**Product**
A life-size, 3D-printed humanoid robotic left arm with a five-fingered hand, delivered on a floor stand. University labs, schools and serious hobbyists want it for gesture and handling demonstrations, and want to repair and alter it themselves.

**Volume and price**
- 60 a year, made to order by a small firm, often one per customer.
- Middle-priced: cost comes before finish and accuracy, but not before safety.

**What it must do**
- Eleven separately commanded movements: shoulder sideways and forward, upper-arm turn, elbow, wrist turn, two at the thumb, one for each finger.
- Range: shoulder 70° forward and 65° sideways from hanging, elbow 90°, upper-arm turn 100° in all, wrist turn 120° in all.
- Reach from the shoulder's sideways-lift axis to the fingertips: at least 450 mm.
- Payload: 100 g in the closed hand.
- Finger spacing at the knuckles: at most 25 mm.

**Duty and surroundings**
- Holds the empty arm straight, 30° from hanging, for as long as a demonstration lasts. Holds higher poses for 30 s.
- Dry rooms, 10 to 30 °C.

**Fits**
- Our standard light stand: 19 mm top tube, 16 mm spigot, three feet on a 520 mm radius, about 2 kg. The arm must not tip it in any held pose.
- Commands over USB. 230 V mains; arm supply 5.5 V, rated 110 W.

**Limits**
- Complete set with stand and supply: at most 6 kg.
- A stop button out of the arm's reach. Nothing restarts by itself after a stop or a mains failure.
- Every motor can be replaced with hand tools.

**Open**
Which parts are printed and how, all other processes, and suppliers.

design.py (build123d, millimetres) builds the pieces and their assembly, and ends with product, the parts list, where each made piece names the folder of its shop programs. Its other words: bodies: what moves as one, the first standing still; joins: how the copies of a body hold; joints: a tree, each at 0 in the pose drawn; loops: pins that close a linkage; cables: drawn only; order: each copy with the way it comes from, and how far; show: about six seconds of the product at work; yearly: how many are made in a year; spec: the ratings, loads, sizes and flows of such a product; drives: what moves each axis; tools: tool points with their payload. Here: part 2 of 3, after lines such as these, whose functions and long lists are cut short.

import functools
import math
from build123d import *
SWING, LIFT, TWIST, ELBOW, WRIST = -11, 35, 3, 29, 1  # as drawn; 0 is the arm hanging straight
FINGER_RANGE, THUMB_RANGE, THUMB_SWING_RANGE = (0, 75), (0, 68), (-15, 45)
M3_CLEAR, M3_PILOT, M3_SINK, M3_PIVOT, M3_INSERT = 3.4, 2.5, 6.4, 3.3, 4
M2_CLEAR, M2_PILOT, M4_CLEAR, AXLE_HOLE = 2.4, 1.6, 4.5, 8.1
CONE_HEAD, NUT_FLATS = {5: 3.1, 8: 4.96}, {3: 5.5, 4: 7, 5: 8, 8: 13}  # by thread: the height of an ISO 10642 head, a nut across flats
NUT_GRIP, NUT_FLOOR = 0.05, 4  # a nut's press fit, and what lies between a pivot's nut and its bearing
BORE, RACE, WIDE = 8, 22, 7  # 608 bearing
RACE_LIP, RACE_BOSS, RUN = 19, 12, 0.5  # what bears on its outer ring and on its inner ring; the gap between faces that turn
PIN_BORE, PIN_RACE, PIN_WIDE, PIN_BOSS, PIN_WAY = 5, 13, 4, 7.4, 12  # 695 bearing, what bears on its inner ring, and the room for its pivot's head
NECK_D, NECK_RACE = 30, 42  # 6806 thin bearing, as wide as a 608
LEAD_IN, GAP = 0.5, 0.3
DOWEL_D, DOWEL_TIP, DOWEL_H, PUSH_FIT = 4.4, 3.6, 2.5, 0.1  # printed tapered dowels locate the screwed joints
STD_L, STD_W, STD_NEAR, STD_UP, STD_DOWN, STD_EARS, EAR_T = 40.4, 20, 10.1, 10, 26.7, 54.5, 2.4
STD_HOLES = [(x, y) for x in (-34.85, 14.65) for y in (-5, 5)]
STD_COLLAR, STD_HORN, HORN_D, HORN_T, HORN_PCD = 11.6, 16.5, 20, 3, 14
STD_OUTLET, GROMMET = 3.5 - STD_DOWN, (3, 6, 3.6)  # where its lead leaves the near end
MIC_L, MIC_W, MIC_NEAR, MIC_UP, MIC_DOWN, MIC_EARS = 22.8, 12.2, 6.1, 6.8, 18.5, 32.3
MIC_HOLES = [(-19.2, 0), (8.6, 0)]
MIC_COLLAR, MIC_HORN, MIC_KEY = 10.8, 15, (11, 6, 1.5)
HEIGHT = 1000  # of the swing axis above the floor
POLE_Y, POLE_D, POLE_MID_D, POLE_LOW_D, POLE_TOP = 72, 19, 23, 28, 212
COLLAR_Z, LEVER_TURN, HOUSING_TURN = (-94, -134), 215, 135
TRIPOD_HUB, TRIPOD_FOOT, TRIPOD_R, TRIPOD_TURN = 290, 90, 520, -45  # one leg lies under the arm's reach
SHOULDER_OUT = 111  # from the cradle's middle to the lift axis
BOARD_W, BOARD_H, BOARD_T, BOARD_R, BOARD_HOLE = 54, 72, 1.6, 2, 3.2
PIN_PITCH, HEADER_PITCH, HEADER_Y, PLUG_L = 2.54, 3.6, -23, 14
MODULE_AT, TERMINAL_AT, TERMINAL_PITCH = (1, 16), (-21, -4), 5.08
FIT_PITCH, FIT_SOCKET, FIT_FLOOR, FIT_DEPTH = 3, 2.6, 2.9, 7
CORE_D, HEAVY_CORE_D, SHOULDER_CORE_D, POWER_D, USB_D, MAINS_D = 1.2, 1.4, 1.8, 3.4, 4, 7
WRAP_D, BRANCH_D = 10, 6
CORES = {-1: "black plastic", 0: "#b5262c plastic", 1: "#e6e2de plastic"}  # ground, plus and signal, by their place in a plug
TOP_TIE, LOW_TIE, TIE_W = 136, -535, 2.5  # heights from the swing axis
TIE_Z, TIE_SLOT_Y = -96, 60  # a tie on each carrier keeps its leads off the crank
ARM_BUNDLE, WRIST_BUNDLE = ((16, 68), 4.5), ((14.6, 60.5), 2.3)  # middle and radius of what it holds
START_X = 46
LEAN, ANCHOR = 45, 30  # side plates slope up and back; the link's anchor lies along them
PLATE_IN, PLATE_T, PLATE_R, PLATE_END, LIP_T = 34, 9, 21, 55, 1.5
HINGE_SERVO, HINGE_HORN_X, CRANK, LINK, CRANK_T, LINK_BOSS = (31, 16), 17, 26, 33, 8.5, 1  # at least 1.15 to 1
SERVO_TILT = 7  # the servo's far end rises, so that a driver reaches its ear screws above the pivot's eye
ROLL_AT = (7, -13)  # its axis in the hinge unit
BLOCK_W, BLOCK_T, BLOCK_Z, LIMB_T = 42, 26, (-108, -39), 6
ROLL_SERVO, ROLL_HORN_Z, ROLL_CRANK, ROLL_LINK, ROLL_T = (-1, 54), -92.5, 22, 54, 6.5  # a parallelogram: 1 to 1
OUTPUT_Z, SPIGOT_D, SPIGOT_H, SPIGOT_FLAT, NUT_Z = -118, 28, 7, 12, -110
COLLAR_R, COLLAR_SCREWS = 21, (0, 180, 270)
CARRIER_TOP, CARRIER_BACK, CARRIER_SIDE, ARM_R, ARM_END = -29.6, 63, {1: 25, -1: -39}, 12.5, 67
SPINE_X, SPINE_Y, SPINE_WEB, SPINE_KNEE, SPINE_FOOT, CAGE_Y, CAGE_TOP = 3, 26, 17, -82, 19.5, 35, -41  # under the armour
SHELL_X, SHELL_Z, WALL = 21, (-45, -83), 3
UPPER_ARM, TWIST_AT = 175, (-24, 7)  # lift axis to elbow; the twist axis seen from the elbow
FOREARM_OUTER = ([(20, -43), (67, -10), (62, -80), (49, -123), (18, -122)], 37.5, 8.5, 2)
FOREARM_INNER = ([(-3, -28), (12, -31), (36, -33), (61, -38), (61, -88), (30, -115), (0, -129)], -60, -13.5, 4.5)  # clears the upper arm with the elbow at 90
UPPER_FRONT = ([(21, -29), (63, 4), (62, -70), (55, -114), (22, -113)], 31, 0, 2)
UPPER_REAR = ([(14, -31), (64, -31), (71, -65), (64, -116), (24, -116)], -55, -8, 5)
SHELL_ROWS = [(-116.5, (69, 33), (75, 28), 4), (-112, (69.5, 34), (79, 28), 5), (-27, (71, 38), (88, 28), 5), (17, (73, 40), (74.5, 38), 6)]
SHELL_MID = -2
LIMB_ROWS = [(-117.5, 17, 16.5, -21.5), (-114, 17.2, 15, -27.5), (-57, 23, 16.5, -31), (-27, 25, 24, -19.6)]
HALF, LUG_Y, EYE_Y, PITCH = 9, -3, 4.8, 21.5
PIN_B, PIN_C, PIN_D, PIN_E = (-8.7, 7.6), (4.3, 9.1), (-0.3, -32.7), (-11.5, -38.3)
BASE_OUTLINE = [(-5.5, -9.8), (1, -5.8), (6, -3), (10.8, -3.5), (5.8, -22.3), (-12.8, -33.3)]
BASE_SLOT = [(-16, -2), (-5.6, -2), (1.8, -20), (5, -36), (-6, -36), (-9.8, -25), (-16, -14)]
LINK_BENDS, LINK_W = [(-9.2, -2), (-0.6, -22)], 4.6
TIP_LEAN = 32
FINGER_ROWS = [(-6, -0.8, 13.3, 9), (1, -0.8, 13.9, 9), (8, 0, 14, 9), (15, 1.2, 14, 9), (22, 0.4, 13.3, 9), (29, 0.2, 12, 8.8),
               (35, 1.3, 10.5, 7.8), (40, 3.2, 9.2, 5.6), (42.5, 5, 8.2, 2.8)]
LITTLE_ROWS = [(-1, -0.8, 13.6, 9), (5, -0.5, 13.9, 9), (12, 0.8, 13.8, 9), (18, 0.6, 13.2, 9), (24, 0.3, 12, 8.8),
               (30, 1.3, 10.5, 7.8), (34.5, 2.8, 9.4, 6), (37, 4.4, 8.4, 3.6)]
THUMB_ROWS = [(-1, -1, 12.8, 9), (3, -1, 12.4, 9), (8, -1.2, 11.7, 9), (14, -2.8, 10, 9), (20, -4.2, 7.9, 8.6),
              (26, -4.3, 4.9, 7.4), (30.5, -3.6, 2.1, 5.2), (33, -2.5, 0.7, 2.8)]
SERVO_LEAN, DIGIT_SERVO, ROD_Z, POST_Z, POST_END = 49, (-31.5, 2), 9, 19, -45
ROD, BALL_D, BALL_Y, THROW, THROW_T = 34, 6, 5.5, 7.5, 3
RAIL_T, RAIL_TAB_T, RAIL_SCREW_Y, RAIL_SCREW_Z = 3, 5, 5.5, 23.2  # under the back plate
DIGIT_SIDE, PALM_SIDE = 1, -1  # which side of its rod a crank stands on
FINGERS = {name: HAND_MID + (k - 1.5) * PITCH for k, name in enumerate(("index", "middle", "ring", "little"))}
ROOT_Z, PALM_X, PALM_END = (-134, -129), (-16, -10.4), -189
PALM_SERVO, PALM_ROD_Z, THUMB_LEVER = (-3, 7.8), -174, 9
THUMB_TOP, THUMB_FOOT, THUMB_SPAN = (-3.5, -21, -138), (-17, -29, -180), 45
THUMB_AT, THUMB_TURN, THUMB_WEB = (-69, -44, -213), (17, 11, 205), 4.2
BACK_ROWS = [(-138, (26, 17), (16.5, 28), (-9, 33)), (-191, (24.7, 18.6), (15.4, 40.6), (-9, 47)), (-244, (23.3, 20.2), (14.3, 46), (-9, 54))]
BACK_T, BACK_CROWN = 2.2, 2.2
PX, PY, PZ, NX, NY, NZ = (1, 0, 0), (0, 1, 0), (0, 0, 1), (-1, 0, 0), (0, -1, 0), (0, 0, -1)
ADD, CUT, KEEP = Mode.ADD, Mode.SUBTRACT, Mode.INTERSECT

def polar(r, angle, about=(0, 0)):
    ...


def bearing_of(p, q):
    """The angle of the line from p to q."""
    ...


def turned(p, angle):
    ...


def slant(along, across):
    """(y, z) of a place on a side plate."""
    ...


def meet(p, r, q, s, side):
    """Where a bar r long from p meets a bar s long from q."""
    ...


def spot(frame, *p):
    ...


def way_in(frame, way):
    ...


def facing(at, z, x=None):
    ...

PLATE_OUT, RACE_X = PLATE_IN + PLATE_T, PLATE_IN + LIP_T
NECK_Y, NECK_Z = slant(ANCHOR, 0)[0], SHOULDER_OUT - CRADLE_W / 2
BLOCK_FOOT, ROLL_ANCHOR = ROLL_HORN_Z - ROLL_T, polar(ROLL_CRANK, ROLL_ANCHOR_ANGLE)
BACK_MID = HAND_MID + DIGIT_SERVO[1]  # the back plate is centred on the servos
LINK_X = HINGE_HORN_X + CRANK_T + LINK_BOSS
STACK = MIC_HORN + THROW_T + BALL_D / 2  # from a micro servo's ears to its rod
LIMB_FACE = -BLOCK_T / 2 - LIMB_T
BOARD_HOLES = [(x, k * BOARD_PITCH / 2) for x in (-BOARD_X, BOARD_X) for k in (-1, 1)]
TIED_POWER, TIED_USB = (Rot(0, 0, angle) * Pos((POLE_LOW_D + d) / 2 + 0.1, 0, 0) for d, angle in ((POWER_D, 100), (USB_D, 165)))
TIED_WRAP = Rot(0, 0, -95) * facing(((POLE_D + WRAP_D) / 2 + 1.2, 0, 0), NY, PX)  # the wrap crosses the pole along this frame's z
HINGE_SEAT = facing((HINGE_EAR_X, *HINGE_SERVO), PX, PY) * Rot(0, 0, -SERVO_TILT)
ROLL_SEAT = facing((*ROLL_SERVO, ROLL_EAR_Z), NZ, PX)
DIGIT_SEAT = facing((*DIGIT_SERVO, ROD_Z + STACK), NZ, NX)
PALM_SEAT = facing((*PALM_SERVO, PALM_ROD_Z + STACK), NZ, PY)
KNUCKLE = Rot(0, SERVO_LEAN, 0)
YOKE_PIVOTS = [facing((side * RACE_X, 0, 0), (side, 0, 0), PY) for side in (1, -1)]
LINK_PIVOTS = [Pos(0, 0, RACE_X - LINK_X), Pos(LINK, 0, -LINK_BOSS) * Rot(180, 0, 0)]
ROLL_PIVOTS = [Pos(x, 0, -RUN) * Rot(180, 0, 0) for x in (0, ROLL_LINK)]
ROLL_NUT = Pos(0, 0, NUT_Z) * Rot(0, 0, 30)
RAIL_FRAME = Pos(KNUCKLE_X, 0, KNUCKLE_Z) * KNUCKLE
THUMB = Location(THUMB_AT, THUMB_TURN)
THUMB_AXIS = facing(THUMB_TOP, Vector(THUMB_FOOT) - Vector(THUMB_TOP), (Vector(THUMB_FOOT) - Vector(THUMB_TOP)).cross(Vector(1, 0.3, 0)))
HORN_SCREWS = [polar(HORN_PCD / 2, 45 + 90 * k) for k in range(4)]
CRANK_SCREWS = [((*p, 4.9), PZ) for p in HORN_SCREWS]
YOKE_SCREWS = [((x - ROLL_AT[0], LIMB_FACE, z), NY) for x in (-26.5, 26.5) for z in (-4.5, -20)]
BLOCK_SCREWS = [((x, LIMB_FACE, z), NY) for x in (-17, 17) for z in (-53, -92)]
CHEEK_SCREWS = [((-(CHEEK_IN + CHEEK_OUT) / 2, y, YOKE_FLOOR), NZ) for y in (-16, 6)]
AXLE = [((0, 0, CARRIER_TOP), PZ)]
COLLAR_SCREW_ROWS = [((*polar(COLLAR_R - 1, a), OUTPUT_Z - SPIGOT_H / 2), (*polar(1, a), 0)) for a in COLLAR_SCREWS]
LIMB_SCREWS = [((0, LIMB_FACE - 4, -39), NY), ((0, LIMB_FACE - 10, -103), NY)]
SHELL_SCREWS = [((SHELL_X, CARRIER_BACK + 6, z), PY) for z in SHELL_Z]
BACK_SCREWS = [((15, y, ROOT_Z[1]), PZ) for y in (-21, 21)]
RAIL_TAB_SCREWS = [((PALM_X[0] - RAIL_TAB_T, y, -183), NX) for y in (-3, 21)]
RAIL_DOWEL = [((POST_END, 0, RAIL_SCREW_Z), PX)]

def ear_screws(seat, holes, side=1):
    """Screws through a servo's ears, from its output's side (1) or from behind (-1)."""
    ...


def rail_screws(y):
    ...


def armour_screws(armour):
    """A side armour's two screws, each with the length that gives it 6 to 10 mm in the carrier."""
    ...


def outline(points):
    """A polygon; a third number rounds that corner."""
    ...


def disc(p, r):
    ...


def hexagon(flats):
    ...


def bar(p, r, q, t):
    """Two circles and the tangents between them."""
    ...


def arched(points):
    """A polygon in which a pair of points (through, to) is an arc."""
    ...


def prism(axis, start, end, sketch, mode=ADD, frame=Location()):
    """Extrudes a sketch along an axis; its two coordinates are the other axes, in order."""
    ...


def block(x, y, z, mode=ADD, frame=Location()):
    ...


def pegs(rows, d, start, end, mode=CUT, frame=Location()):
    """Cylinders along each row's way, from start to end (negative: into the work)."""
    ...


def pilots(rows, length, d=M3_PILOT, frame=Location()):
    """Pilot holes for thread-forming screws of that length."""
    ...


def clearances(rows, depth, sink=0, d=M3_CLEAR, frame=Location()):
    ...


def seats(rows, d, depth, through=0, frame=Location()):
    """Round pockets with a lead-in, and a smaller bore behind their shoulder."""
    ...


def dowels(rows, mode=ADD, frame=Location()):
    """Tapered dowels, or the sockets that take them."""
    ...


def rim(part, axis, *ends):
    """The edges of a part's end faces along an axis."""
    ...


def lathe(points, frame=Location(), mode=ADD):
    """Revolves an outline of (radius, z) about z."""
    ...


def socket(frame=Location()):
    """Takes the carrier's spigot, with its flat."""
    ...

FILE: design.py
# ================================================================ armour
def make_limb_armour():
    def section(z, foot, crest, y, wall=0):
        base = LIMB_FACE + (1 if wall else 0)
        return Plane.XY.offset(z) * arched([(wall - foot, base), (wall - crest, y + wall),
                                            ((0, y + wall - 1.5 * min(1, (LIMB_FACE - y) / 8)), (crest - wall, y + wall)), (foot - wall, base)])

    with BuildPart() as armour:
        loft([section(*row) for row in LIMB_ROWS], ruled=True)
        loft([section(-111, 17.5, 15.1, -27.7, WALL), section(*LIMB_ROWS[2], WALL), section(-44, 23.8, 19.7, -26, WALL)], ruled=True, mode=CUT)
        pegs(LIMB_SCREWS[1:], 9, -2, -10, ADD)
        clearances(LIMB_SCREWS, 11, sink=6)
        for (x, y, z), _ in BLOCK_SCREWS:  # notches over the limb plate's screws
            block((0.8 * x, 2 * x), (y, y - 2.6), (z - 3.5, z + 3.5), CUT)
    return armour.part


def side_armour(armour, facets=()):
    """A crowned plate with bevelled edges, on two posts. A facet rises at its angle from a line, with the plate on that line's right."""
    points, x0, lean, edge = armour
    side, ys, zs = math.copysign(1, x0), [p[0] for p in points], [p[1] for p in points]
    mid, half, level = (max(ys) + min(ys)) / 2, (max(ys) - min(ys)) / 2 + 1, sum(zs) / len(zs)
    tilt, stretch = Pos(x0, 0, 0) * Rot(0, lean, 0), 1 / math.cos(math.radians(lean))
    corners = lambda inset: [(y - inset * (y - mid) / half, z * stretch - 1.6 * math.copysign(inset, z - level), 1.6) for y, z in points]
    face = lambda x, inset: tilt * (Plane.YZ.offset(side * x) * outline(corners(inset)))
    rows = [row for row, _ in armour_screws(armour)]
    with BuildPart() as plate:
        loft([face(0, 0), face(edge - 0.8, 0), face(edge + 3, 2.5)], ruled=True)
        prism("Z", -150, 20, arched([(-side, mid - half), (side * edge, mid - half),
                                     ((side * (edge + 2.6), mid), (side * edge, mid + half)), (-side, mid + half)]), KEEP, tilt)
        for p, q, angle in facets:
            along, rise = tilt * facing((side * 1, p[0], p[1] * stretch), (0, q[0] - p[0], (q[1] - p[1]) * stretch), PX), math.tan(math.radians(angle))
            prism("Z", -130, 130, outline([(-side * rise, -1), (side * 30 * rise, 30), (side * 30 * rise, -1)]), CUT, along)
        for row in rows:
            pegs([row], 8, -2.4, -abs(row[0][0] - CARRIER_SIDE[side]), ADD)
        clearances(rows, 20, sink=7)
    return plate.part


def make_forearm_outer_armour():
    return side_armour(FOREARM_OUTER, [(*FOREARM_OUTER[0][:2], 27)])


def make_forearm_inner_armour():
    corners = FOREARM_INNER[0]
    y, z = corners[0]  # cut back below the facet's line
    return side_armour(FOREARM_INNER, [((y, z + 5), corners[3], 30), (*corners[-2:], 20)])


def make_upper_front_armour():
    return side_armour(UPPER_FRONT)


def make_upper_rear_armour():
    y, z = UPPER_REAR[0][2]
    return side_armour(UPPER_REAR, [((y, z + 30), (y, z), 30)])


def make_outer_shell():
    def section(z, edge, crease, crown):
        at = lambda side, p, drop=0, narrow=0: (SHELL_MID + side * (p[1] - narrow), p[0] - drop)
        return Plane.XY.offset(z) * arched([at(-1, edge), at(-1, crease), ((SHELL_MID, crease[0] + crown), at(1, crease)), at(1, edge), at(1, edge, 1.4, 2.2),
                                            at(1, crease, WALL, 1.4), ((SHELL_MID, crease[0] + crown - WALL), at(-1, crease, WALL, 1.4)),
                                            at(-1, edge, 1.4, 2.2)])

    with BuildPart() as shell:
        loft([section(*row) for row in SHELL_ROWS], ruled=True)
        for row, top in zip(SHELL_SCREWS, (17, 14)):
            pegs([row], 11.5, -6, top, ADD)
        clearances(SHELL_SCREWS, 7)
        pegs(SHELL_SCREWS, 8, 0, 25)
    return shell.part


# ================================================================ hand
def pins(*points, y=HALF):
    return [((x, y, z), PY) for x, z in points]


def knuckle_features():
    """Pivot lugs, palm pad, strut and servo seat of one digit."""
    b, (sx, sy), ears = turned(PIN_B, SERVO_LEAN), DIGIT_SERVO, ROD_Z + STACK - EAR_T
    wall = sy - MIC_W / 2 - GAP
    prism("Y", -HALF, LUG_Y, disc((0, 0), 4.7) + bar((0, 0), 3, b, 3))
    prism("Y", -HALF, EYE_Y + 0.1, disc(b, 4.2) + outline([(-30, -4.5, 1), (b[0], -4.5), (b[0], 1.5), (-30, 0.5, 1)]))
    block((-29, -17), (EYE_Y, HALF), (-4.5, 0.5))
    block((-17.5, -10), (-HALF, wall), (-3, POST_Z))
    prism("X", POST_END, -9, outline([(-HALF, POST_Z), (HALF, POST_Z), (HALF, ears), (2 - HALF, ears), (-HALF, ears - 2)]))
    block((sx - MIC_NEAR - GAP, sx - MIC_NEAR + MIC_L + GAP), (wall, HALF), (POST_Z, ears), CUT)
    pegs(pins((0, 0), b), M3_PILOT, 0, -2 * HALF)
    pilots(ear_screws(DIGIT_SEAT, MIC_HOLES, -1), 8, M2_PILOT)


def make_knuckle():
    with BuildPart() as knuckle:
        knuckle_features()
        pilots(rail_screws(0), 10)
        dowels(RAIL_DOWEL, CUT)
    return knuckle.part


def make_thumb_bracket():
    """A knuckle on a web and a hinge bar, built in the knuckle's frame."""
    axis, lever = THUMB.inverse() * THUMB_AXIS, (0, -THUMB_LEVER)
    eye = disc((0, 0), 4.5) + outline([(0, -4.5), (8.5, -4.5), (8.5, 4.5), (0, 4.5)])
    web = facing((-14.5, 18.2, 33), (-0.15, 1, 0.2), (1, 0.15, 0))  # leans past the servo's heel
    tip, eave, fold = (spot(web, x, y, 0) for x, y in ((0, 0), (-27, 0), (-25, -21)))
    top, foot = (spot(axis, 11.5, 1, z) for z in (11, THUMB_SPAN - 1))
    facets = [Face(Wire.make_polygon(points)) for points in ((tip, eave, fold), (eave, foot, fold), (fold, foot, top))]
    side = DIGIT_SERVO[1] + MIC_W / 2 + GAP
    with BuildPart() as bracket:
        knuckle_features()
        block((MIC_NEAR - MIC_L - GAP, MIC_NEAR + GAP), (-12, 0), (0, ROD_Z + STACK - POST_Z), CUT, DIGIT_SEAT)
        loft([Plane.XY.offset(z) * outline([(-41.7, side), (-14, side), (-14, far), (-41.7, near)])
              for z, near, far in ((POST_Z, 11, 12), (33.3, 14.4, 18.6))], ruled=True)
        prism("Z", POST_Z, ROD_Z + STACK - EAR_T, outline([(-18, side), (-9, side), (-9, 11), (-18, 13)]))  # ties the wall to the front post
        extrude(facets, amount=THUMB_WEB, dir=way_in(web, NZ))
        block((MIC_NEAR - MIC_L - GAP, MIC_NEAR), (-MIC_W / 2 - GAP, MIC_W / 2 + GAP), (-MIC_DOWN - GAP, -MIC_DOWN / 2), CUT, DIGIT_SEAT)
        block((5, 12), (-4.5, 4.5), (0, THUMB_SPAN), frame=axis)
        prism("Z", 0, 6, eye, frame=axis)
        prism("Z", 24, THUMB_SPAN, eye, frame=axis)
        prism("Z", 24, 29, bar((0, 0), 4.4, lever, 3.6), frame=axis)
        pegs([((*lever, 29), PZ)], 5, 0, 0.9, ADD, axis)
        pegs([((*lever, 30), PZ)], M3_PILOT, 0, -6, frame=axis)
        pegs([((0, 0, 0), PZ)], M3_CLEAR, 0, 6, frame=axis)
        seats([((0, 0, 0), NZ)], M3_INSERT, 4, frame=axis)
        pegs([((0, 0, 24), PZ)], M3_PIVOT, 0, THUMB_SPAN, frame=axis)
        pegs([((0, 0, THUMB_SPAN), PZ)], 6, -PUSH_FIT, 25, frame=axis)  # way for the hinge screw; its slanted seat prints a tenth high
    return bracket.part


def make_digit_base():
    lever = disc(PIN_C, 4.3) + outline([(4, 10), (8.2, 10.2), (10.6, 3), (10.4, -4), (8, -12), (2, -7), (3, 5)])
    with BuildPart() as base:
        prism("Y", -HALF, HALF, outline(BASE_OUTLINE))
        chamfer(rim(base, Axis.Y, 0, -1), 1.3)
        prism("Y", -HALF, BALL_Y - BALL_D / 2 - 1, lever)
        pegs(pins(PIN_C, y=BALL_Y - BALL_D / 2), 5, 0, -1, ADD)
        prism("Y", -HALF, LUG_Y + GAP, disc((0, 0), 5.1), CUT)
        prism("Y", LUG_Y + GAP, EYE_Y, bar((0, 0), 4, (2, -10), 4) + bar(PIN_E, 4.2, (-8.5, -27), 3))
        prism("Y", EYE_Y, HALF, outline(BASE_SLOT), CUT)
        pegs(pins((0, 0), PIN_E), M3_PIVOT, 0, -2 * HALF)
        pegs(pins(PIN_C), M3_PILOT, 0, -2 * HALF)
    return base.part


def make_digit_link():
    path = [PIN_B, *LINK_BENDS, PIN_D]
    with BuildPart() as link:
        prism("Y", EYE_Y + GAP, HALF - 0.1, disc(PIN_B, 4.2) + disc(PIN_D, 4.2) + [bar(p, LINK_W / 2, q, LINK_W / 2) for p, q in zip(path, path[1:])])
        pegs(pins(PIN_B, PIN_D), M3_PIVOT, 0, -HALF)
    return link.part


def digit_tip(rows):
    along = facing((PIN_E[0], 0, PIN_E[1]), (-math.sin(math.radians(TIP_LEAN)), 0, -math.cos(math.radians(TIP_LEAN))), PY)
    on = lambda s, n: (spot(along, 0, n, s).X, spot(along, 0, n, s).Z)

    def section(s, pad, nail, half):
        with BuildSketch() as sketch:
            with Locations((0, (pad + nail) / 2)):
                RectangleRounded(2 * half + 0.4, nail - pad, min(2.6, 0.4 * (nail - pad)))
        return along * Pos(0, 0, s) * sketch.sketch

    with BuildPart() as tip:
        loft([section(*row) for row in rows])
        prism("Y", -HALF - 1, HALF + 1, outline([on(0, 4), on(-9, 4), on(-9, -6), on(0, -6)]), CUT)
        prism("Y", -HALF - 1, LUG_Y, bar(PIN_E, 4.3, on(9, 4.4), 2.6))
        prism("Y", -HALF - 1, EYE_Y + 0.1, disc(PIN_D, 4.7) + bar(PIN_D, 3, on(4, 7), 4.2))
        prism("Y", -HALF - 1, LUG_Y, bar(on(-5, 2.2), 0.7, on(-1.5, 4.4), 0.7), CUT)
        prism("Y", LUG_Y, HALF + 1, disc(PIN_E, 4.8), CUT)
        block((-40, 10), (-HALF, HALF), (-90, -20), KEEP)
        pegs(pins(PIN_D, PIN_E), M3_PILOT, 0, -2 * HALF)
    return tip.part


def make_finger_tip():
    return digit_tip(FINGER_ROWS)


def make_little_tip():
    return digit_tip(LITTLE_ROWS)


def make_thumb_tip():
    return digit_tip(THUMB_ROWS)


def horn_key(play=0.0):
    reach, r = (MIC_KEY[0] - MIC_KEY[1]) / 2, MIC_KEY[1] / 2 + play
    return bar((0, -reach), r, (0, reach), r)


def make_digit_crank():
    """Keyed over the micro servo's horn, whose top is z = 0."""
    with BuildPart() as crank:
        prism("Z", -MIC_KEY[2], THROW_T, horn_key(1.6) + bar((0, 0), 6, (THROW, 0), 3.4))
        pegs([((THROW, 0, 0), PZ)], 6, 0, -3.6, ADD)
        prism("Z", -MIC_KEY[2], 0, horn_key(0.1), CUT)
        pegs([((0, 0, 0), PZ)], M2_CLEAR, 0, THROW_T)
        pegs([((0, 0, 1.3), PZ)], 4.4, 0, THROW_T)
        pegs([((THROW, 0, THROW_T), PZ)], M3_PILOT, 0, -7)
    return crank.part

def make_finger_rail():
    """A bar whose slanted face takes the four knuckles, and a tab that lies on the palm."""
    ys, face, back, top = list(FINGERS.values()), PALM_X[0], PALM_X[0] - RAIL_TAB_T, PALM_END - GAP
    low, high = (tuple(spot(RAIL_FRAME, POST_END, 0, z))[::2] for z in (POST_Z, 30))
    with BuildPart() as rail:
        prism("Y", ys[0] - HALF, ys[-1] + HALF, outline([low, high, (high[0], top - 2), (back, top - 2), (back, low[1] + 2)]))
        block((back, high[0]), (-11, 31), (top - 2, top))
        prism("X", back, face, outline([(-11, top), (31, top), (29, -177, 3), (-9, -177, 3)]))
        block((POST_END, POST_END + 1.8), (ys[0] - HALF, ys[-1] + HALF), (ROD_Z + STACK - EAR_T + PUSH_FIT, 30), frame=RAIL_FRAME)  # squares the knuckles
        for y in ys:
            dowels(RAIL_DOWEL, frame=RAIL_FRAME * Pos(0, y, 0))
        clearances([row for y in ys for row in rail_screws(y)], RAIL_T + 1, sink=15, frame=RAIL_FRAME)
        clearances(RAIL_TAB_SCREWS, RAIL_TAB_T)
    return rail.part


def make_palm_frame():
    (sx, sy), ears = PALM_SERVO, PALM_ROD_Z + STACK
    low, high = sy + MIC_NEAR - MIC_L - GAP, sy + MIC_NEAR + GAP
    with BuildPart() as palm:
        lathe([(0, OUTPUT_Z), (COLLAR_R - 0.5, OUTPUT_Z), (COLLAR_R, OUTPUT_Z - 0.5), (COLLAR_R, ROOT_Z[1] + 0.5),
               (COLLAR_R - 1, ROOT_Z[1]), (COLLAR_R - 1, ROOT_Z[0]), (0, ROOT_Z[0])])
        for (x, y, _), _ in BACK_SCREWS:
            prism("Z", *ROOT_Z, bar((x / 2, y / 2), 7, (x, y), 4.2))
        prism("X", *PALM_X, outline([(-13, ROOT_Z[0]), (13, ROOT_Z[0]), (30, -146, 4), (33, PALM_END, 4), (-13, PALM_END, 4), (-18, -160), (-18, -141)]))
        block((PALM_X[1], -7), (-9, 27), (PALM_END, -178))
        prism("Z", 6 + GAP, 24 - GAP, bar((0, 0), 4.5, (-11, 5), 3), frame=THUMB_AXIS)
        block((PALM_X[1], sx + MIC_W / 2), (low - 5.5, high + 5.5), (ears, ROOT_Z[0]))  # the servo's posts are the root's ribs
        block((sx - 2.5, sx + MIC_W / 2), (high, high + 5.5), (ROOT_Z[0] - 6, ROOT_Z[0]), CUT)  # way for its lead
        block((PALM_X[1], sx + MIC_W / 2 + GAP), (low, high), (-165, ROOT_Z[0]), CUT)
        block((PALM_X[1], sx + MIC_W / 2 + GAP), (low - 5, high), (-165, ears), CUT)
        socket()
        clearances(COLLAR_SCREW_ROWS, 8)
        for row in COLLAR_SCREW_ROWS:
            block((-3.2, 3.2), (-3.5, 3.5), (0, 2), CUT, facing(*row, Vector(row[1]).cross(Vector(PZ))))
        pegs([((0, 0, 6), PZ)], M3_PIVOT, 0, 18, frame=THUMB_AXIS)
        clearances(BACK_SCREWS, 5)
        pilots(ear_screws(PALM_SEAT, MIC_HOLES), 8, M2_PILOT)
        pilots(RAIL_TAB_SCREWS, 12)
    return palm.part


def make_back_plate():
    def section(z, crown, facet, wing):
        at = lambda side, p, lower=0, narrow=0: (p[0] - lower * BACK_T, BACK_MID + side * (p[1] - narrow * BACK_T))
        top = crown[0] + BACK_CROWN
        return Plane.XY.offset(z) * arched([at(-1, wing), at(-1, facet), at(-1, crown), ((top, BACK_MID), at(1, crown)),
                                            at(1, facet), at(1, wing), at(1, wing, 0, 1.05), at(1, facet, 0.8, 0.75),
                                            at(1, crown, 1, 0.3), ((top - BACK_T, BACK_MID), at(-1, crown, 1, 0.3)),
                                            at(-1, facet, 0.8, 0.75), at(-1, wing, 0, 1.05)])

    across = lambda side, points: outline([(BACK_MID + side * y, z) for y, z in points])
    with BuildPart() as plate:
        loft([section(*row) for row in BACK_ROWS])
        prism("Y", -60, 70, outline([(11.5, -137), (-6, -196), (7, -234), (7, -245), (-12, -245), (-12, -137)]), CUT)
        prism("X", 0, 32, across(1, [(-17.6, -200), (17.6, -200), (17.6, -210), (-17.6, -210)]), CUT)
        for side in (1, -1):  # the servos' heels stand in the windows
            prism("X", 12, 32, across(side, [(21, -211), (21, -199), (36, -190), (38.8, -190), (38.8, -216)]), CUT)
            prism("X", -10, 32, across(side, [(19, -244.5), (43, -231.5), (60, -234), (60, -245), (19, -245)]), CUT)
        for ((x, y, _), _), to in zip(BACK_SCREWS, ((17.5, -15), (24.5, 21))):
            prism("Z", -144, BACK_ROWS[0][0], bar((x, y), 3.8, to, 1.5))
            prism("Z", BACK_ROWS[0][0], ROOT_Z[0], disc((x, y), 3.8))
        pilots(BACK_SCREWS, 12)
    return plate.part


def make_controller_board():
    with BuildPart() as board:
        with BuildSketch():
            RectangleRounded(BOARD_W, BOARD_H, BOARD_R)
        extrude(amount=BOARD_T)
        pegs([((x, y, 0), PZ) for x, y in BOARD_HOLES], BOARD_HOLE, 0, BOARD_T)
    return board.part


# ================================================================ bought parts
def servo_case(length, width, near, up, down, ears, holes, hole_d, collar_d, collar_top, hump_d, spline_d):
    mid = near - length / 2
    with BuildPart() as case:
        block((near - length, near), (-width / 2, width / 2), (-down, up))
        fillet(case.edges().filter_by(Axis.Z), width / 20)
        for z in (0.5 * up, -0.75 * down):  # seams between lid, middle and floor
            with BuildSketch(Plane.XY.offset(z)), Locations((mid, 0)):
                Rectangle(length + 1, width + 1)
                Rectangle(length - 0.7, width - 0.7, mode=CUT)
            extrude(amount=0.25, mode=CUT)
        with BuildSketch(), Locations((mid, 0)):
            RectangleRounded(ears, width, width / 12)
        extrude(amount=EAR_T)
        pegs([((x, y, 0), PZ) for x, y in holes], hole_d, 0, EAR_T)
        prism("Z", up, collar_top, disc((0, 0), collar_d / 2) + disc((-collar_d / 2 - 1, 0), hump_d / 2))
        pegs([((0, 0, collar_top), PZ)], spline_d + 0.1, 0, -4)
    return case.part


def make_servo_case():
    long, wide, high = GROMMET
    with BuildPart() as case:
        add(servo_case(STD_L, STD_W, STD_NEAR, STD_UP, STD_DOWN, STD_EARS, STD_HOLES, 4.4, 13, STD_COLLAR, 10, 5.9))
        block((STD_NEAR, STD_NEAR + long), (-wide / 2, wide / 2), (STD_OUTLET - high / 2, STD_OUTLET + high / 2))
    return case.part


def make_servo_horn():
    """The output shaft with its disc horn and centre screw."""
    under = STD_HORN - HORN_T
    with BuildPart() as horn:
        lathe([(0, STD_COLLAR - 3.95), (2.95, STD_COLLAR - 3.95), (2.95, STD_COLLAR + 0.4), (4.5, STD_COLLAR + 0.4), (4.5, under), (HORN_D / 2, under),
               (HORN_D / 2, STD_HORN), (2.85, STD_HORN), (2.85, STD_HORN + 1.2), (2, STD_HORN + 2), (0, STD_HORN + 2)])
        pegs([((*p, STD_HORN), PZ) for p in HORN_SCREWS], 3, 0, -HORN_T)
    return horn.part


def make_micro_servo_case():
    return servo_case(MIC_L, MIC_W, MIC_NEAR, MIC_UP, MIC_DOWN, MIC_EARS, MIC_HOLES, 2.1, 11.6, MIC_COLLAR, 5.6, 4.8)


def make_micro_servo_horn():
    under = MIC_HORN - MIC_KEY[2]
    with BuildPart() as horn:
        lathe([(0, MIC_COLLAR - 3.95), (2.4, MIC_COLLAR - 3.95), (2.4, MIC_COLLAR + 0.4), (3.6, MIC_COLLAR + 0.4), (3.6, under), (0, under)])
        prism("Z", under, MIC_HORN, horn_key())
        pegs([((0, 0, MIC_HORN), PZ)], 2, 0, -5)
    return horn.part


def ring(bore, outer, recess=None, wide=WIDE):
    """A bearing's ring; an outer ring carries the shields, which lie lower from recess inward."""
    a, b = bore / 2, outer / 2
    inside = [(recess / 2, wide), (recess / 2, wide - 0.3), (a, wide - 0.3), (a, 0.3), (recess / 2, 0.3), (recess / 2, 0)] if recess else [(a, wide), (a, 0)]
    with BuildPart() as part:
        lathe([(b - 0.3, 0), (b, 0.3), (b, wide - 0.3), (b - 0.3, wide), *inside])
    return part.part


def make_bearing_outer():
    return ring(12.6, RACE, 18.6)


def make_bearing_inner():
    return ring(BORE, 12.5)


def make_neck_bearing_outer():
    return ring(34.3, NECK_RACE, 37.8)


def make_neck_bearing_inner():
    return ring(NECK_D, 34.2)


def make_pin_bearing_outer():
    return ring(7.7, PIN_RACE, 11.2, PIN_WIDE)


def make_pin_bearing_inner():
    return ring(PIN_BORE, 7.6, wide=PIN_WIDE)


def screw(d, length, head):
    """The origin is where the head bears; a countersunk head has its top there."""
    r, shank = d / 2, [(0, -length), (0.38 * d, -length), (d / 2, 0.12 * d - length)]
    with BuildPart() as part:
        if head == "button":
            lathe([*shank, (r, 0), (0.95 * d, 0), (0.95 * d, 0.25), ((0.73 * d, 0.38 * d), (0.42 * d, 0.55 * d)), (0, 0.55 * d)])
            prism("Z", 0.4, d, hexagon(2), CUT)
        elif head == "pan":
            big = {2: 2, 3: 2.8}[d]
            lathe([*shank, (r, 0), (big, 0), (big, 0.35 * d), ((0.85 * big, 0.62 * d), (0.55 * big, 0.8 * d)), (0, 0.8 * d)])
            for turn in (0, 90):
                prism("Y", -0.12 * d, 0.12 * d, outline([(-0.55 * d, 0.85 * d), (-0.15 * d, 0.2 * d),
                                                         (0.15 * d, 0.2 * d), (0.55 * d, 0.85 * d)]), CUT, Rot(0, 0, turn))
        elif head == "cap":
            big, key = {3: (2.75, 2.5), 4: (3.5, 3)}[d]
            lathe([*shank, (r, 0), (big, 0), (big, 0.9 * d), (big - 0.1 * d, d), (0, d)])
            prism("Z", 0.45 * d, d, hexagon(key), CUT)
        else:
            lathe([*shank, (r, -CONE_HEAD[d]), (r + CONE_HEAD[d], 0), (0, 0)])
            prism("Z", -0.44 * d, 0, hexagon({5: 3, 8: 5}[d]), CUT)
    return part.part


def nut(d, high):
    with BuildPart() as part:
        prism("Z", 0, high, hexagon(NUT_FLATS[d]) - disc((0, 0), d / 2))
    return part.part


def make_pivot_nut():
    return nut(8, 4)


def make_pin_nut():
    return nut(5, 2.5)


def make_clamp_nut():
    return nut(4, 3.2)


def make_cradle_nut():
    return nut(3, 2.4)


def make_thumb_insert():
    with BuildPart() as insert:
        prism("Z", -4, 0, disc((0, 0), M3_INSERT / 2) - disc((0, 0), 1.5))
    return insert.part


def make_roll_nut():
    with BuildPart() as part:
        prism("Z", 0, 6.8, hexagon(NUT_FLATS[8]))
        lathe([(0, 6.8), (6.1, 6.8), (6.1, 8.3), (5.2, 9.2), (0, 9.2)])
        pegs([((0, 0, 0), PZ)], 8, 0, 10)
    return part.part


def ball_rod(far_axis):
    """Two eyes on an adjustable shank along x; the first eye's axis is z."""
    with BuildPart() as rod:
        revolve(outline([(2.5, 0), (2.5, 1.5), (5, 1.5), (7, 2.4), (16.5, 2.4), (16.5, 1.3), (17.5, 1.3), (17.5, 2.4),
                         (ROD - 7, 2.4), (ROD - 5, 1.5), (ROD - 2.5, 1.5), (ROD - 2.5, 0)]), Axis.X)
        for eye in (facing((0, 0, 0), PZ, PY), facing((ROD, 0, 0), far_axis, Vector(far_axis).cross(Vector(PX)))):
            lathe([(0, -1.6), (3.6, -1.6), ((4.1, 0), (3.6, 1.6)), (0, 1.6)], eye)
            lathe([(0, -2), (3.6, -2), (2.82, -1.1), ((BALL_D / 2 + 0.03, 0), (2.82, 1.1)), (3.6, 2), (0, 2)], eye, CUT)
    return rod.part


def make_digit_rod():
    return ball_rod(PY)


def make_thumb_swing_rod():
    return ball_rod(PZ)


def make_rod_ball():
    r = BALL_D / 2
    neck = math.sqrt(r * r - 4)
    with BuildPart() as ball:
        lathe([(1.52, -r), (2, -r), (2, -neck), ((r, 0), (2, neck)), (2, r), (1.52, r)])
    return ball.part


def make_servo_header():
    with BuildPart() as header:
        block((-1.27, 1.27), (-3.8, 3.8), (0, PIN_PITCH))
        with Locations(*[(0, k * PIN_PITCH, PIN_PITCH + 3) for k in (-1, 0, 1)]):
            Box(0.64, 0.64, 6)
    return header.part


def make_servo_plug():
    """A three-way JR plug, keyed by two bevelled edges; its face is z = 0."""
    with BuildPart() as plug:
        prism("Z", 0, PLUG_L, outline([(-1.3, -3.9), (0.7, -3.9), (1.3, -3.3), (1.3, 3.3), (0.7, 3.9), (-1.3, 3.9)]))
        with Locations(*[(0, k * PIN_PITCH, 3.25) for k in (-1, 0, 1)]):
            Box(0.6, 0.6, 6.5, mode=CUT)
    return plug.part


def fit_sockets(frame, side, mode):
    """The three square ways of a Micro-Fit, keyed by two bevelled edges."""
    s, b = side / 2, side / 2 - 0.6
    for k in (-1, 0, 1):
        prism("Z", 0, FIT_DEPTH, outline([(-s, -s), (b, -s), (s, -b), (s, b), (b, s), (-s, s)]), mode, frame * Pos(0, k * FIT_PITCH, 0))


def make_shoulder_header():
    """Micro-Fit 3.0, three ways, upright; the ramp for the plug's latch is toward -x."""
    top = FIT_FLOOR + FIT_DEPTH
    with BuildPart() as header:
        block((-1.9, 1.9), (-4.8, 4.8), (0, top))
        block((-1.9, 2.5), (-6.3, 6.3), (0, FIT_FLOOR))
        prism("Y", -0.7, 0.7, outline([(-1.9, top), (-3.3, top - 2.5), (-3.3, top - 3.2), (-1.9, top - 3.2)]))
        fit_sockets(Pos(0, 0, FIT_FLOOR), FIT_SOCKET, CUT)
    return header.part


def make_shoulder_plug():
    """Its face is z = 0."""
    with BuildPart() as plug:
        block((-2.2, 2.2), (-4.9, 4.9), (FIT_DEPTH, PLUG_L))
        block((-4.4, -3.5), (-1.7, 1.7), (2.5, PLUG_L))
        block((-3.5, -2.2), (-1.7, 1.7), (FIT_DEPTH + 1, FIT_DEPTH + 2))
        fit_sockets(Pos(), FIT_SOCKET + 0.04, ADD)
    return plug.part


def make_lead_socket():
    """The shrouded end of an extension lead; the plug's face stops on z = 0."""
    with BuildPart() as shroud:
        block((-2.1, 2.1), (-5.2, 5.2), (-PLUG_L, 7))
        chamfer(shroud.edges().filter_by(Axis.Z), 0.5)
        block((-1.28, 1.28), (-3.9, 3.9), (0, 7), CUT)
    return shroud.part


def make_controller_module():
    """A Nano on its two pin strips, with its mini-B socket toward +x."""
    with BuildPart() as module:
        block((-21.6, 21.6), (-8.9, 8.9), (2.5, 4.1))
        for side in (1, -1):
            block((-19, 19), (side * 6.4, side * 8.8), (0, 2.5))
        block((14, 23.2), (-3.9, 3.9), (4.1, 8.1))
        block((16, 23.2), (-3.4, 3.4), (4.6, 7.6), CUT)
        block((-3.5, 3.5), (-3.5, 3.5), (4.1, 5.2), frame=Pos(5, 0, 0) * Rot(0, 0, 45))
        block((-7, -3.5), (-3, 3), (4.1, 6))
    return module.part


def make_usb_plug():
    """Mini-B; the origin is in the socket's mouth."""
    with BuildPart() as plug:
        block((-6.5, 2), (-3.4, 3.4), (-1.52, 1.52))
        prism("Z", -3.8, 3.8, outline([(2, -5.5, 1), (18, -5.5, 2), (28, -2.8), (28, 2.8), (18, 5.5, 2), (2, 5.5, 1)]))
    return plug.part


def make_host_plug():
    """USB-A, lying flat; its lead comes in at x = 0."""
    with BuildPart() as plug:
        prism("Z", 0, 8, outline([(0, -3), (8, -8, 3), (30, -8, 1), (30, 8, 1), (8, 8, 3), (0, 3)]))
        block((30, 42), (-6, 6), (1.75, 6.25))
    return plug.part


def make_power_terminal():
    ys = [k * TERMINAL_PITCH / 2 for k in (-1, 1)]
    with BuildPart() as terminal:
        prism("Y", -TERMINAL_PITCH, TERMINAL_PITCH, outline([(-5.3, 0), (5.9, 0), (5.9, 10), (3, 15), (-3, 15), (-5.3, 10)]))
        pegs([((0, y, 15), PZ) for y in ys], 3.8, 0, -3)
        pegs([((-5.3, y, 5), NX) for y in ys], 3.4, 0, -6)
    return terminal.part


def cable_tie(loop_of, pole_d):
    prism("Z", -TIE_W / 2, TIE_W / 2, loop_of(1) - loop_of(0))
    block((pole_d / 2 + 0.3, pole_d / 2 + 4), (-2.5, 2.5), (-2.3, 2.3), frame=Rot(0, 0, 205))


def make_top_tie():
    """One turn round the pole and one round the wrap."""
    with BuildPart() as tie:
        cable_tie(lambda wall: disc((0, 0), POLE_D / 2 + wall), POLE_D)
        prism("Z", -TIE_W / 2, TIE_W / 2, disc((0, 0), WRAP_D / 2 + 1.1) - disc((0, 0), WRAP_D / 2 + 0.1), frame=TIED_WRAP)
    return tie.part


def make_low_tie():
    """Round the pole and the leads that lie on it."""
    held = [(spot(TIED_POWER, 0, k * POWER_D / 2, 0), POWER_D) for k in (-1, 1)] + [(TIED_USB.position, USB_D)]
    with BuildPart() as tie:
        cable_tie(lambda wall: Sketch() + [bar((0, 0), POLE_LOW_D / 2 + wall, (at.X, at.Y), d / 2 + 0.1 + wall) for at, d in held], POLE_LOW_D)
    return tie.part


def carrier_tie(at, r):
    """Through the carrier's slot."""
    right = CARRIER_SIDE[1] - (CARRIER_SIDE[1] - SPINE_FOOT) * (SPINE_KNEE - TIE_Z - TIE_W / 2) / (SPINE_KNEE - OUTPUT_Z)

    def loop_of(wall):
        left, front, back = SPINE_WEB - 0.5 - wall, TIE_SLOT_Y - wall, max(at[1], CARRIER_BACK) + wall
        return outline([(left, front), (right + wall, front), (right + wall, back), (left, back)]) + disc(at, r + wall)

    with BuildPart() as tie:
        prism("Z", TIE_Z - TIE_W / 2, TIE_Z + TIE_W / 2, loop_of(1) - loop_of(0))
        block((right - 4, right + 0.5), (max(at[1], CARRIER_BACK) + 0.3, max(at[1], CARRIER_BACK) + 3.5), (TIE_Z - 2.3, TIE_Z + 2.3))
    return tie.part


def make_arm_tie():
    return carrier_tie(*ARM_BUNDLE)


def make_wrist_tie():
    return carrier_tie(*WRIST_BUNDLE)


def make_power_supply():
    with BuildPart() as supply:
        block((-36, 36), (0, 175), (0, 38))
        fillet(supply.edges().filter_by(Axis.Y), 5)
        pegs([((0, 0, 19), NY)], 11, 0, 14, ADD)
        block((-12, 12), (160, 175), (11, 27), CUT)  # IEC 60320 C14 inlet
    return supply.part


def make_mains_plug():
    """IEC 60320 C13; its face is y = 0."""
    with BuildPart() as plug:
        block((-12.02, 12.02), (0, 17), (-8, 8))
        prism("Z", -9.5, 9.5, outline([(-14, 17), (14, 17), (14, 42, 4), (5, 55), (-5, 55), (-14, 42, 4)]))
    return plug.part


def make_stop_box():
    """The stop button stands on the origin, the start button beside it."""
    with BuildPart() as box:
        block((-34, 74), (-34, 34), (0, 53))
        fillet(box.edges().filter_by(Axis.Z), 5)
        pegs([((0, -34, 19), NY)], 16, 0, 14, ADD)
        block((-12, 12), (19, 34), (11, 27), CUT)  # IEC 60320 C14 inlet
        for x, high in ((0, 64), (START_X, 58)):
            lathe([(0, 53), (15, 53), (15, high - 1), (14, high), (0, high)], Pos(x, 0, 0))
            pegs([((x, 0, high), PZ)], 18.2, 0, -14)
    return box.part


def make_start_button():
    with BuildPart() as button:
        lathe([(0, 47), (9, 47), (9, 57.5), (8.5, 58), (0, 58)])
    return button.part


def make_stop_button():
    with BuildPart() as button:
        lathe([(0, 55), (9, 55), (9, 73), (20, 73), (20, 82), ((17, 89), (10, 92)), (0, 92)])
    return button.part


def make_stand_tube():
    """The top section; the origin is on the floor."""
    foot, top, r = HEIGHT + COLLAR_Z[0] - 60, HEIGHT + POLE_TOP - 36, POLE_D / 2
    with BuildPart() as tube:
        lathe([(r - 1, foot), (r, foot), (r, top), (r - 1, top)])
    return tube.part


def make_stand_pole():
    """The two lower sections and their lever collars."""
    upper, lower = (HEIGHT + z for z in COLLAR_Z)
    with BuildPart() as pole:
        lathe([(POLE_D / 2, TRIPOD_FOOT - 20), (POLE_LOW_D / 2, TRIPOD_FOOT - 20), (POLE_LOW_D / 2, lower - 36),
               (16, lower - 36), (16, lower - 2), (14, lower), (POLE_MID_D / 2, lower),
               (POLE_MID_D / 2, upper - 38), (16, upper - 38), (16, upper - 3), (13, upper), (10.5, upper), (10.5, upper + 2), (12, upper + 2.5),
               (12, upper + 3.5), (POLE_D / 2, upper + 3.5)])
        for z in (upper, lower):
            housing = Pos(0, 0, z - 19) * Rot(0, 0, HOUSING_TURN)  # of the lever's cam, with the window for its nut
            prism("Z", -17, 16, outline([(0, -16), (21, -16, 2), (21, 6, 3), (8, 13), (13, 0), (8, -11)]), frame=housing)
            block((12, 17), (-16, -12), (-9, 8), CUT, housing)
            lever = Pos(0, 0, z - 19) * Rot(0, 0, LEVER_TURN)
            prism("Z", -9, 9, outline([(10, -10), (21, -10, 2), (21, 9, 2), (10, 9)]), frame=lever)
            prism("Z", -7, 7, outline([(20, -7), (25, -5, 1), (25, 7, 1), (20, 7)]), frame=lever)
            for k in range(-2, 3):
                block((24.4, 26), (-6, 8), (2.4 * k - 0.4, 2.4 * k + 0.4), CUT, lever)
    return pole.part


def make_stand_spigot():
    """The 16 mm lamp spigot, with its 1/4 inch stud."""
    with BuildPart() as spigot:
        lathe([(0, 0), (POLE_D / 2, 0), (POLE_D / 2, 14), (8, 16), (8, 21), (6, 23), (6, 28), (8, 30), (8, 36), (3.2, 36), (3.2, 44), (0, 44)])
    return spigot.part


def make_stand_tripod():
    knee, foot = Vector(24, 0, TRIPOD_HUB), Vector(TRIPOD_R, 0, 12)
    heel, shin = Vector(22, 0, TRIPOD_FOOT), (knee + foot) / 2
    with BuildPart() as tripod:
        for z, high in ((TRIPOD_HUB, 18), (TRIPOD_FOOT, 12)):
            lathe([(POLE_LOW_D / 2, z - high), (20, z - high), (20, z + high), (POLE_LOW_D / 2, z + high)])
        for turn in (Rot(0, 0, 120 * k + TRIPOD_TURN) for k in range(3)):
            block((17, 38), (-11, 11), (TRIPOD_HUB - 16, TRIPOD_HUB + 12), frame=turn)
            block((17, 32), (-6, 6), (TRIPOD_FOOT - 8, TRIPOD_FOOT + 9), frame=turn)
            pegs([(knee, foot - knee)], 16, 2, (foot - knee).length, ADD, turn)
            pegs([(heel, shin - heel)], 8, 2, (shin - heel).length, ADD, turn)
            with Locations(turn * Pos(foot)):
                Sphere(12)
    return tripod.part


# ================================================================ where everything goes, and in which order
COPIES, OUTLETS, SOCKETS, JOINTS, LOOPS, DRIVES, JOINS, CABLES, BODIES = {}, {}, {}, [], [], [], [], [], {"frame": []}
# stall in N m and free speed in degrees a second, at 5 V
MOTORS = {"Shoulder servo": (6.9, 180), "Servo": (3.4, 300), "Roll servo": (1.85, 375), "Micro servo": (0.18, 600)}


def numbers(v):
    return [round(c, 4) for c in v]


def copy(piece, body, place):
    COPIES.setdefault(piece, []).append(place)
    BODIES.setdefault(body, []).append(name := f"{piece}-{len(COPIES[piece])}")
    return name


def step(names, frame, way, travel=40):
    """way: the side it comes from, or several moves from its place outward."""
    names = [names] if isinstance(names, str) else names
    if isinstance(way, list):
        return {"put": names, "path": [numbers(way_in(frame, move)) for move in way]}
    return {"put": names, "from": numbers(way_in(frame, way).normalized()), "travel": travel}


def first(*names):
    return {"put": list(names)}


def put(piece, body, frame, way, travel=40):
    return step(copy(piece, body, frame), frame, way, travel)


def fasten(piece, body, frame, rows):
    """One step for each direction that the screws come from."""
    length = int(piece.rpartition("x")[2])
    return [step([copy(piece, body, frame * facing(*row)) for row in rows if row[1] == way], frame, way, length + 1)
            for way in dict.fromkeys(row[1] for row in rows)]


def joint(name, on, moves, frame, axis=PZ, limits=None, drawn=0, kind="hinge"):
    JOINTS.append({"name": name, "type": kind, "on": on, "moves": moves, "at": numbers(frame.position), "axis": numbers(way_in(frame, axis))})
    if limits:
        JOINTS[-1]["range"] = [v - drawn for v in limits]


def loop(a, b, frame, axis=PZ, **kind):
    LOOPS.append({"between": [a, b], "at": numbers(frame.position), "axis": numbers(way_in(frame, axis)), **kind})


def drive(name, motor, ratio, efficiency=0.95):
    """A linkage counts with its least ratio. A servo bears a quarter of its stall torque for long."""
    stall, speed = MOTORS[motor[0].partition(" case")[0]]
    peak = round(stall * ratio * efficiency, 2)
    DRIVES.append({"joint": name, "by": motor, "rated": round(peak / 4, 2), "peak": peak, "speed": round(speed / ratio)})


def port(body, frame, p, way, pitch=CORE_D):
    """A place that a cable passes exactly, which way, and the step from one core to the next."""
    return [(body, spot(frame, *p), way_in(frame, way).normalized(), 0, way_in(frame, PY) * pitch)]


def via(body, frame, *points, spread=1, way=None):
    """Places that several leads pass side by side."""
    return [(body, spot(frame, *p), way and way_in(frame, way), spread, None) for p in points]


def route(stops, aside=Vector()):
    points = [p + aside * spread for _, p, _, spread, _ in stops]
    heading = lambda k: sum(((b - a).normalized() for a, b in zip(points[max(k - 1, 0):k + 1], points[max(k, 1):k + 2])), Vector()).normalized()
    return [(body, points[k], way or heading(k)) for k, (body, _, way, *_) in enumerate(stops)]


def cable(d, finish, places):
    CABLES.append({"d": d, "finish": finish, "through": [[body, numbers(p), numbers(way)] for body, p, way in places]})


def lead(stops, aside=Vector(), d=CORE_D, cores=CORES):
    """A flat lead, core by core, twisted evenly from each port to the next."""
    places, ports = route(stops, aside), [k for k, stop in enumerate(stops) if stop[-1] is not None]
    across = [stops[0][-1]]
    for a, b in zip(ports, ports[1:]):
        ways, flat = [way for *_, way in places[a + 1:b + 1]], across[-1:]
        for way in ways:
            flat.append((flat[-1] - way * flat[-1].dot(way)).normalized() * d)
        twist = flat[-1].get_signed_angle(stops[b][-1], ways[-1]) / len(ways)
        across += [v.rotate(Axis((0, 0, 0), way), k * twist) for k, (v, way) in enumerate(zip(flat[1:-1], ways), 1)] + [stops[b][-1]]
    for k, finish in cores.items():
        cable(d, finish, [(body, p + v * k, way) for (body, p, way), v in zip(places, across)])


def bearing(seat, outer_body, inner_body, frame, piece="Bearing"):
    """Pressed to its shoulder at the frame's origin, from +z."""
    rings = [copy(f"{piece} outer", outer_body, frame), copy(f"{piece} inner", inner_body, frame)]
    JOINS.append([rings[0], seat, "press"])  # if the plastic relaxes, its lip holds it one way, and a pivot's head or an opposed bearing the other
    return step(rings, frame, PZ, 12)


def pivot(body, frame, piece="Pivot M8x20", head=WIDE + CONE_HEAD[8]):
    """A countersunk screw through the bearing that stands on the frame."""
    # It, the horn screws and the thumb's hinge screw go in with threadlocker, which is not listed as a join
    return fasten(piece, body, frame, [((0, 0, head), PZ)])


def captive_nut(piece, holder, body, seat, way=NZ, travel=20):
    """Pressed into its pocket, up to the seat."""
    name = copy(piece, body, seat * Rot(180, 0, 0))
    JOINS.append([name, holder, "press"])
    return step(name, seat, way, travel)


def pivot_nut(holder, body, frame, way=NZ, piece="Pivot nut"):
    return captive_nut(piece, holder, body, frame * Pos(0, 0, -NUT_FLOOR), way, 12)


def servo(name, body, seat, turn, size="Servo"):
    """A servo's case and its output, which is a body of its own."""
    joint(f"{name} servo", body, f"{name} horn", seat)
    outlet = (MIC_NEAR, 0, 2.5 - MIC_DOWN) if size == "Micro servo" else (STD_NEAR + GROMMET[0], 0, STD_OUTLET)
    core = {"Micro servo": CORE_D, "Shoulder servo": SHOULDER_CORE_D}.get(size, HEAVY_CORE_D)
    OUTLETS[name] = port(body, seat, outlet, PX, core), core
    return [copy(f"{size} case", body, seat), copy(f"{size} horn", f"{name} horn", seat * Rot(0, 0, turn))]


def lying(x, p, q):
    """A frame at (x, p) whose z is +x and whose x points from p to q."""
    return facing((x, *p), PX, (0, q[0] - p[0], q[1] - p[1]))


def hinge_unit(name, parent, limb, ground, bend, axle="Pivot M8x20", size="Servo"):
    """Yoke, servo, crank, link and side plates, as a group. The axle is the joint's screw in the link plate."""
    moving, anchor = ground * Rot(-bend, 0, 0), polar(ANCHOR, LEAN + bend)
    pin = meet(HINGE_SERVO, CRANK, anchor, LINK, -1)
    horn, bar_body = f"{name} horn", f"{name} link"
    crank, link = moving * lying(HINGE_HORN_X, HINGE_SERVO, pin), moving * lying(LINK_X, anchor, pin)
    pin_race = crank * Pos(CRANK, 0, LIP_T)
    motor = servo(name, limb, moving * HINGE_SEAT, bearing_of(HINGE_SERVO, pin) + SERVO_TILT, size)
    joint(bar_body, parent, bar_body, link)
    loop(bar_body, horn, pin_race)
    drive(name, motor, 1.15)
    crank_name, link_name, yoke = copy("Crank", horn, crank), copy("Link", bar_body, link), copy("Yoke", limb, moving)
    plates = [copy(p, parent, ground) for p in ("Link plate", "Idle plate")]
    races = [ground * facing((RACE_X, 0, 0), PX), ground * facing((RACE_X, *slant(ANCHOR, 0)), PX), ground * facing((-RACE_X, 0, 0), NX)]
    return [
        {"group": f"{name} linkage", "steps": [
            first(crank_name), bearing(crank_name, horn, bar_body, pin_race), step(link_name, link, PZ, 15),
            *(pivot_nut(link_name, bar_body, link * frame) for frame in LINK_PIVOTS), *pivot(bar_body, link * LINK_PIVOTS[1])]},
        {"group": f"{name} hinge", "steps": [
            first(yoke), *(pivot_nut(yoke, limb, moving * frame, [(0, 0, -6), (0, side * 25, 0)]) for side, frame in zip((1, -1), YOKE_PIVOTS)),
            *fasten("Screw M3x16", limb, moving, CHEEK_SCREWS),
            step(motor, moving * HINGE_SEAT, [(0, 0, 1), (0, 40, 0)]), *fasten("Screw M3x10", limb, moving, ear_screws(HINGE_SEAT, STD_HOLES)),
            step(f"@{name} linkage", moving, PX), *fasten("Horn screw M3x8", horn, crank, CRANK_SCREWS),
            step(plates[0], ground, PX), step(plates[1], ground, NX),
            bearing(plates[0], parent, limb, races[0]), *pivot(limb, races[0], axle),
            *(s for plate, body, race in zip(plates, (bar_body, limb), races[1:]) for s in (bearing(plate, parent, body, race), *pivot(body, race)))]}]

def roll_unit(name, limb, output, frame, turn, limits, size):
    """Carrier, servo, crank, link, block and limb plate, as a group, and the steps that hang it on its yoke."""
    turning, anchor = frame * Rot(0, 0, turn), turned(ROLL_ANCHOR, -turn)
    pin = meet(ROLL_SERVO, ROLL_CRANK, anchor, ROLL_LINK, -1)
    horn, bar_body = f"{name} horn", f"{name} link"
    crank, link = (turning * facing((*p, z), NZ, (*polar(1, bearing_of(p, pin)), 0)) for p, z in ((ROLL_SERVO, ROLL_HORN_Z), (anchor, BLOCK_FOOT - RUN)))
    anchor_race, pin_race = (link * Pos(x, 0, -RUN - PIN_WIDE) for x in (0, ROLL_LINK))
    joint(name, limb, output, frame * Pos(0, 0, OUTPUT_Z), PZ, limits, turn)
    motor = servo(name, output, turning * ROLL_SEAT, -bearing_of(ROLL_SERVO, pin), size)
    joint(bar_body, limb, bar_body, link)
    loop(bar_body, horn, pin_race)
    drive(name, motor, 1)
    crank_name, link_name = copy("Roll crank", horn, crank), copy("Roll link", bar_body, link)
    carrier, housing = copy("Carrier", output, turning), copy("Roll block", limb, frame)
    top, foot = frame * Pos(0, 0, BLOCK_Z[1] - WIDE), frame * facing((0, 0, BLOCK_FOOT + WIDE), NZ)
    pin_screw = lambda k: pivot(bar_body, link * ROLL_PIVOTS[k], "Pivot M5x16", PIN_WIDE + CONE_HEAD[5])
    return [
        {"group": f"{name} linkage", "steps": [
            first(crank_name), bearing(crank_name, horn, bar_body, pin_race, "Pin bearing"), step(link_name, link, PZ, 15),
            *(pivot_nut(link_name, bar_body, link * place, piece="Pin nut") for place in ROLL_PIVOTS), *pin_screw(1)]},
        {"group": f"{name} block", "steps": [
            first(housing), bearing(housing, limb, output, foot), bearing(housing, limb, bar_body, anchor_race, "Pin bearing"),
            put("Roll spacer", output, turning, PZ, 70), bearing(housing, limb, output, top)]},
        {"group": f"{name} unit", "steps": [
            first(carrier), captive_nut("Roll nut", carrier, output, turning * ROLL_NUT),
            step(motor, turning, PY), *fasten("Screw M3x10", output, turning, ear_screws(ROLL_SEAT, STD_HOLES)),
            step(f"@{name} linkage", turning, [(0, 0, -2.5), (-40, 0, 0)]), *fasten("Horn screw M3x8", horn, crank, CRANK_SCREWS),
            step(f"@{name} block", frame, NY), *fasten("Roll bolt M8x90", output, turning, AXLE), *pin_screw(0),  # the axle's lock nut is only snug: 1 N m
            put("Limb plate", limb, frame, NY, 15), *fasten("Screw M3x12", limb, frame, BLOCK_SCREWS)]},
        step(f"@{name} unit", frame, NY, 110), *fasten("Screw M3x12", limb, frame, YOKE_SCREWS)]


def rod_drive(name, body, seat, far, far_body, piece, side):
    """A micro servo, its crank and the ball-end rod to the ball on the frame far."""
    goal, horn, rod = (seat.inverse() * far).position, f"{name} horn", f"{name} rod"
    pin = meet((0, 0), THROW, (goal.X, goal.Y), math.sqrt(ROD ** 2 - (goal.Z - STACK) ** 2), side)
    turn = bearing_of((0, 0), pin)
    crank = seat * Pos(0, 0, MIC_HORN) * Rot(0, 0, turn)
    near = crank * Pos(THROW, 0, THROW_T + BALL_D / 2)
    along = (far.position - near.position).normalized()
    up = way_in(near, PZ) + (way_in(far, PZ) if piece == "Thumb swing rod" else Vector())
    lie = facing(near.position, up - along * up.dot(along), along)
    motor = servo(name, body, seat, turn, "Micro servo")
    joint(rod, horn, rod, near, kind="ball")
    loop(rod, far_body, far, type="ball")
    parts = [copy(piece, rod, lie), copy(f"{piece} ball", horn, near), copy(f"{piece} ball", far_body, far)]
    on_ball = [((0, 0, BALL_D / 2), PZ)]
    return (motor, copy("Digit crank", horn, crank), fasten("Horn screw M2x5", horn, crank, [((0, 0, 1.3), PZ)]), parts,
            fasten("Pan screw M3x12", horn, near, on_ball), lambda size: fasten(size, far_body, far, on_ball))


def digit(name, body, knuckle, holder, tip):
    """One finger or the thumb on its knuckle, as a group."""
    frame = knuckle * KNUCKLE.inverse()
    base, end, link = f"{name} base", f"{name} tip", f"{name} link"
    at = lambda p, y=0: frame * facing((p[0], y, p[1]), PY)
    joint(name, body, base, at((0, 0)), PZ, THUMB_RANGE if name == "thumb" else FINGER_RANGE)
    joint(end, base, end, at(PIN_E))
    joint(link, body, link, at(PIN_B, 7))
    loop(link, end, at(PIN_D, 7))
    motor, crank, crank_screw, rod, near_screw, far_screw = rod_drive(name, body, knuckle * DIGIT_SEAT, at(PIN_C, BALL_Y), base, "Digit rod", DIGIT_SIDE)
    drive(name, motor, 1.15, 0.9)
    inner, outer = EYE_Y + 0.2, HALF + 0.1
    return {"group": name, "steps": [
        first(copy(holder, body, knuckle)), step(motor, knuckle, NY if name == "thumb" else PY),
        *fasten("Screw M2x8", body, knuckle, ear_screws(DIGIT_SEAT, MIC_HOLES, -1)),
        step(crank, knuckle, [(0, 0, -4), (-30, 0, 0)]), *crank_screw,
        put("Digit base", base, frame, PY, 25), *fasten("Pan screw M3x14", body, frame, pins((0, 0), y=inner)),
        put(tip, end, frame, NY, 25), *fasten("Pan screw M3x14", end, frame, pins(PIN_E, y=inner)),
        put("Digit link", link, frame, PY, 15), *fasten("Pan screw M3x18", body, frame, pins(PIN_B, y=outer)),
        *fasten("Pan screw M3x18", end, frame, pins(PIN_D, y=outer)),
        step(rod, frame, PY, 25), *near_screw, *far_screw("Pan screw M3x14")]}


CRADLE = Pos(0, -POLE_Y, HEIGHT)
SWUNG = CRADLE * Rot(-SWING, 0, 0)
SHOULDER = SWUNG * facing((SHOULDER_OUT, 0, -NECK_Y), NX, NY)
UPPER_YOKE = SHOULDER * Rot(LIFT - 90, 0, 0)
UPPER = UPPER_YOKE * Pos(*ROLL_AT)
TWISTED = UPPER * Rot(0, 0, TWIST)
ELBOW_FRAME = TWISTED * Rot(0, 0, 90) * Pos(-TWIST_AT[0], -TWIST_AT[1], -UPPER_ARM)
FORE_YOKE = ELBOW_FRAME * Rot(-ELBOW, 0, 0)
FORE = FORE_YOKE * Pos(*ROLL_AT)
HAND = FORE * Rot(0, 0, WRIST)
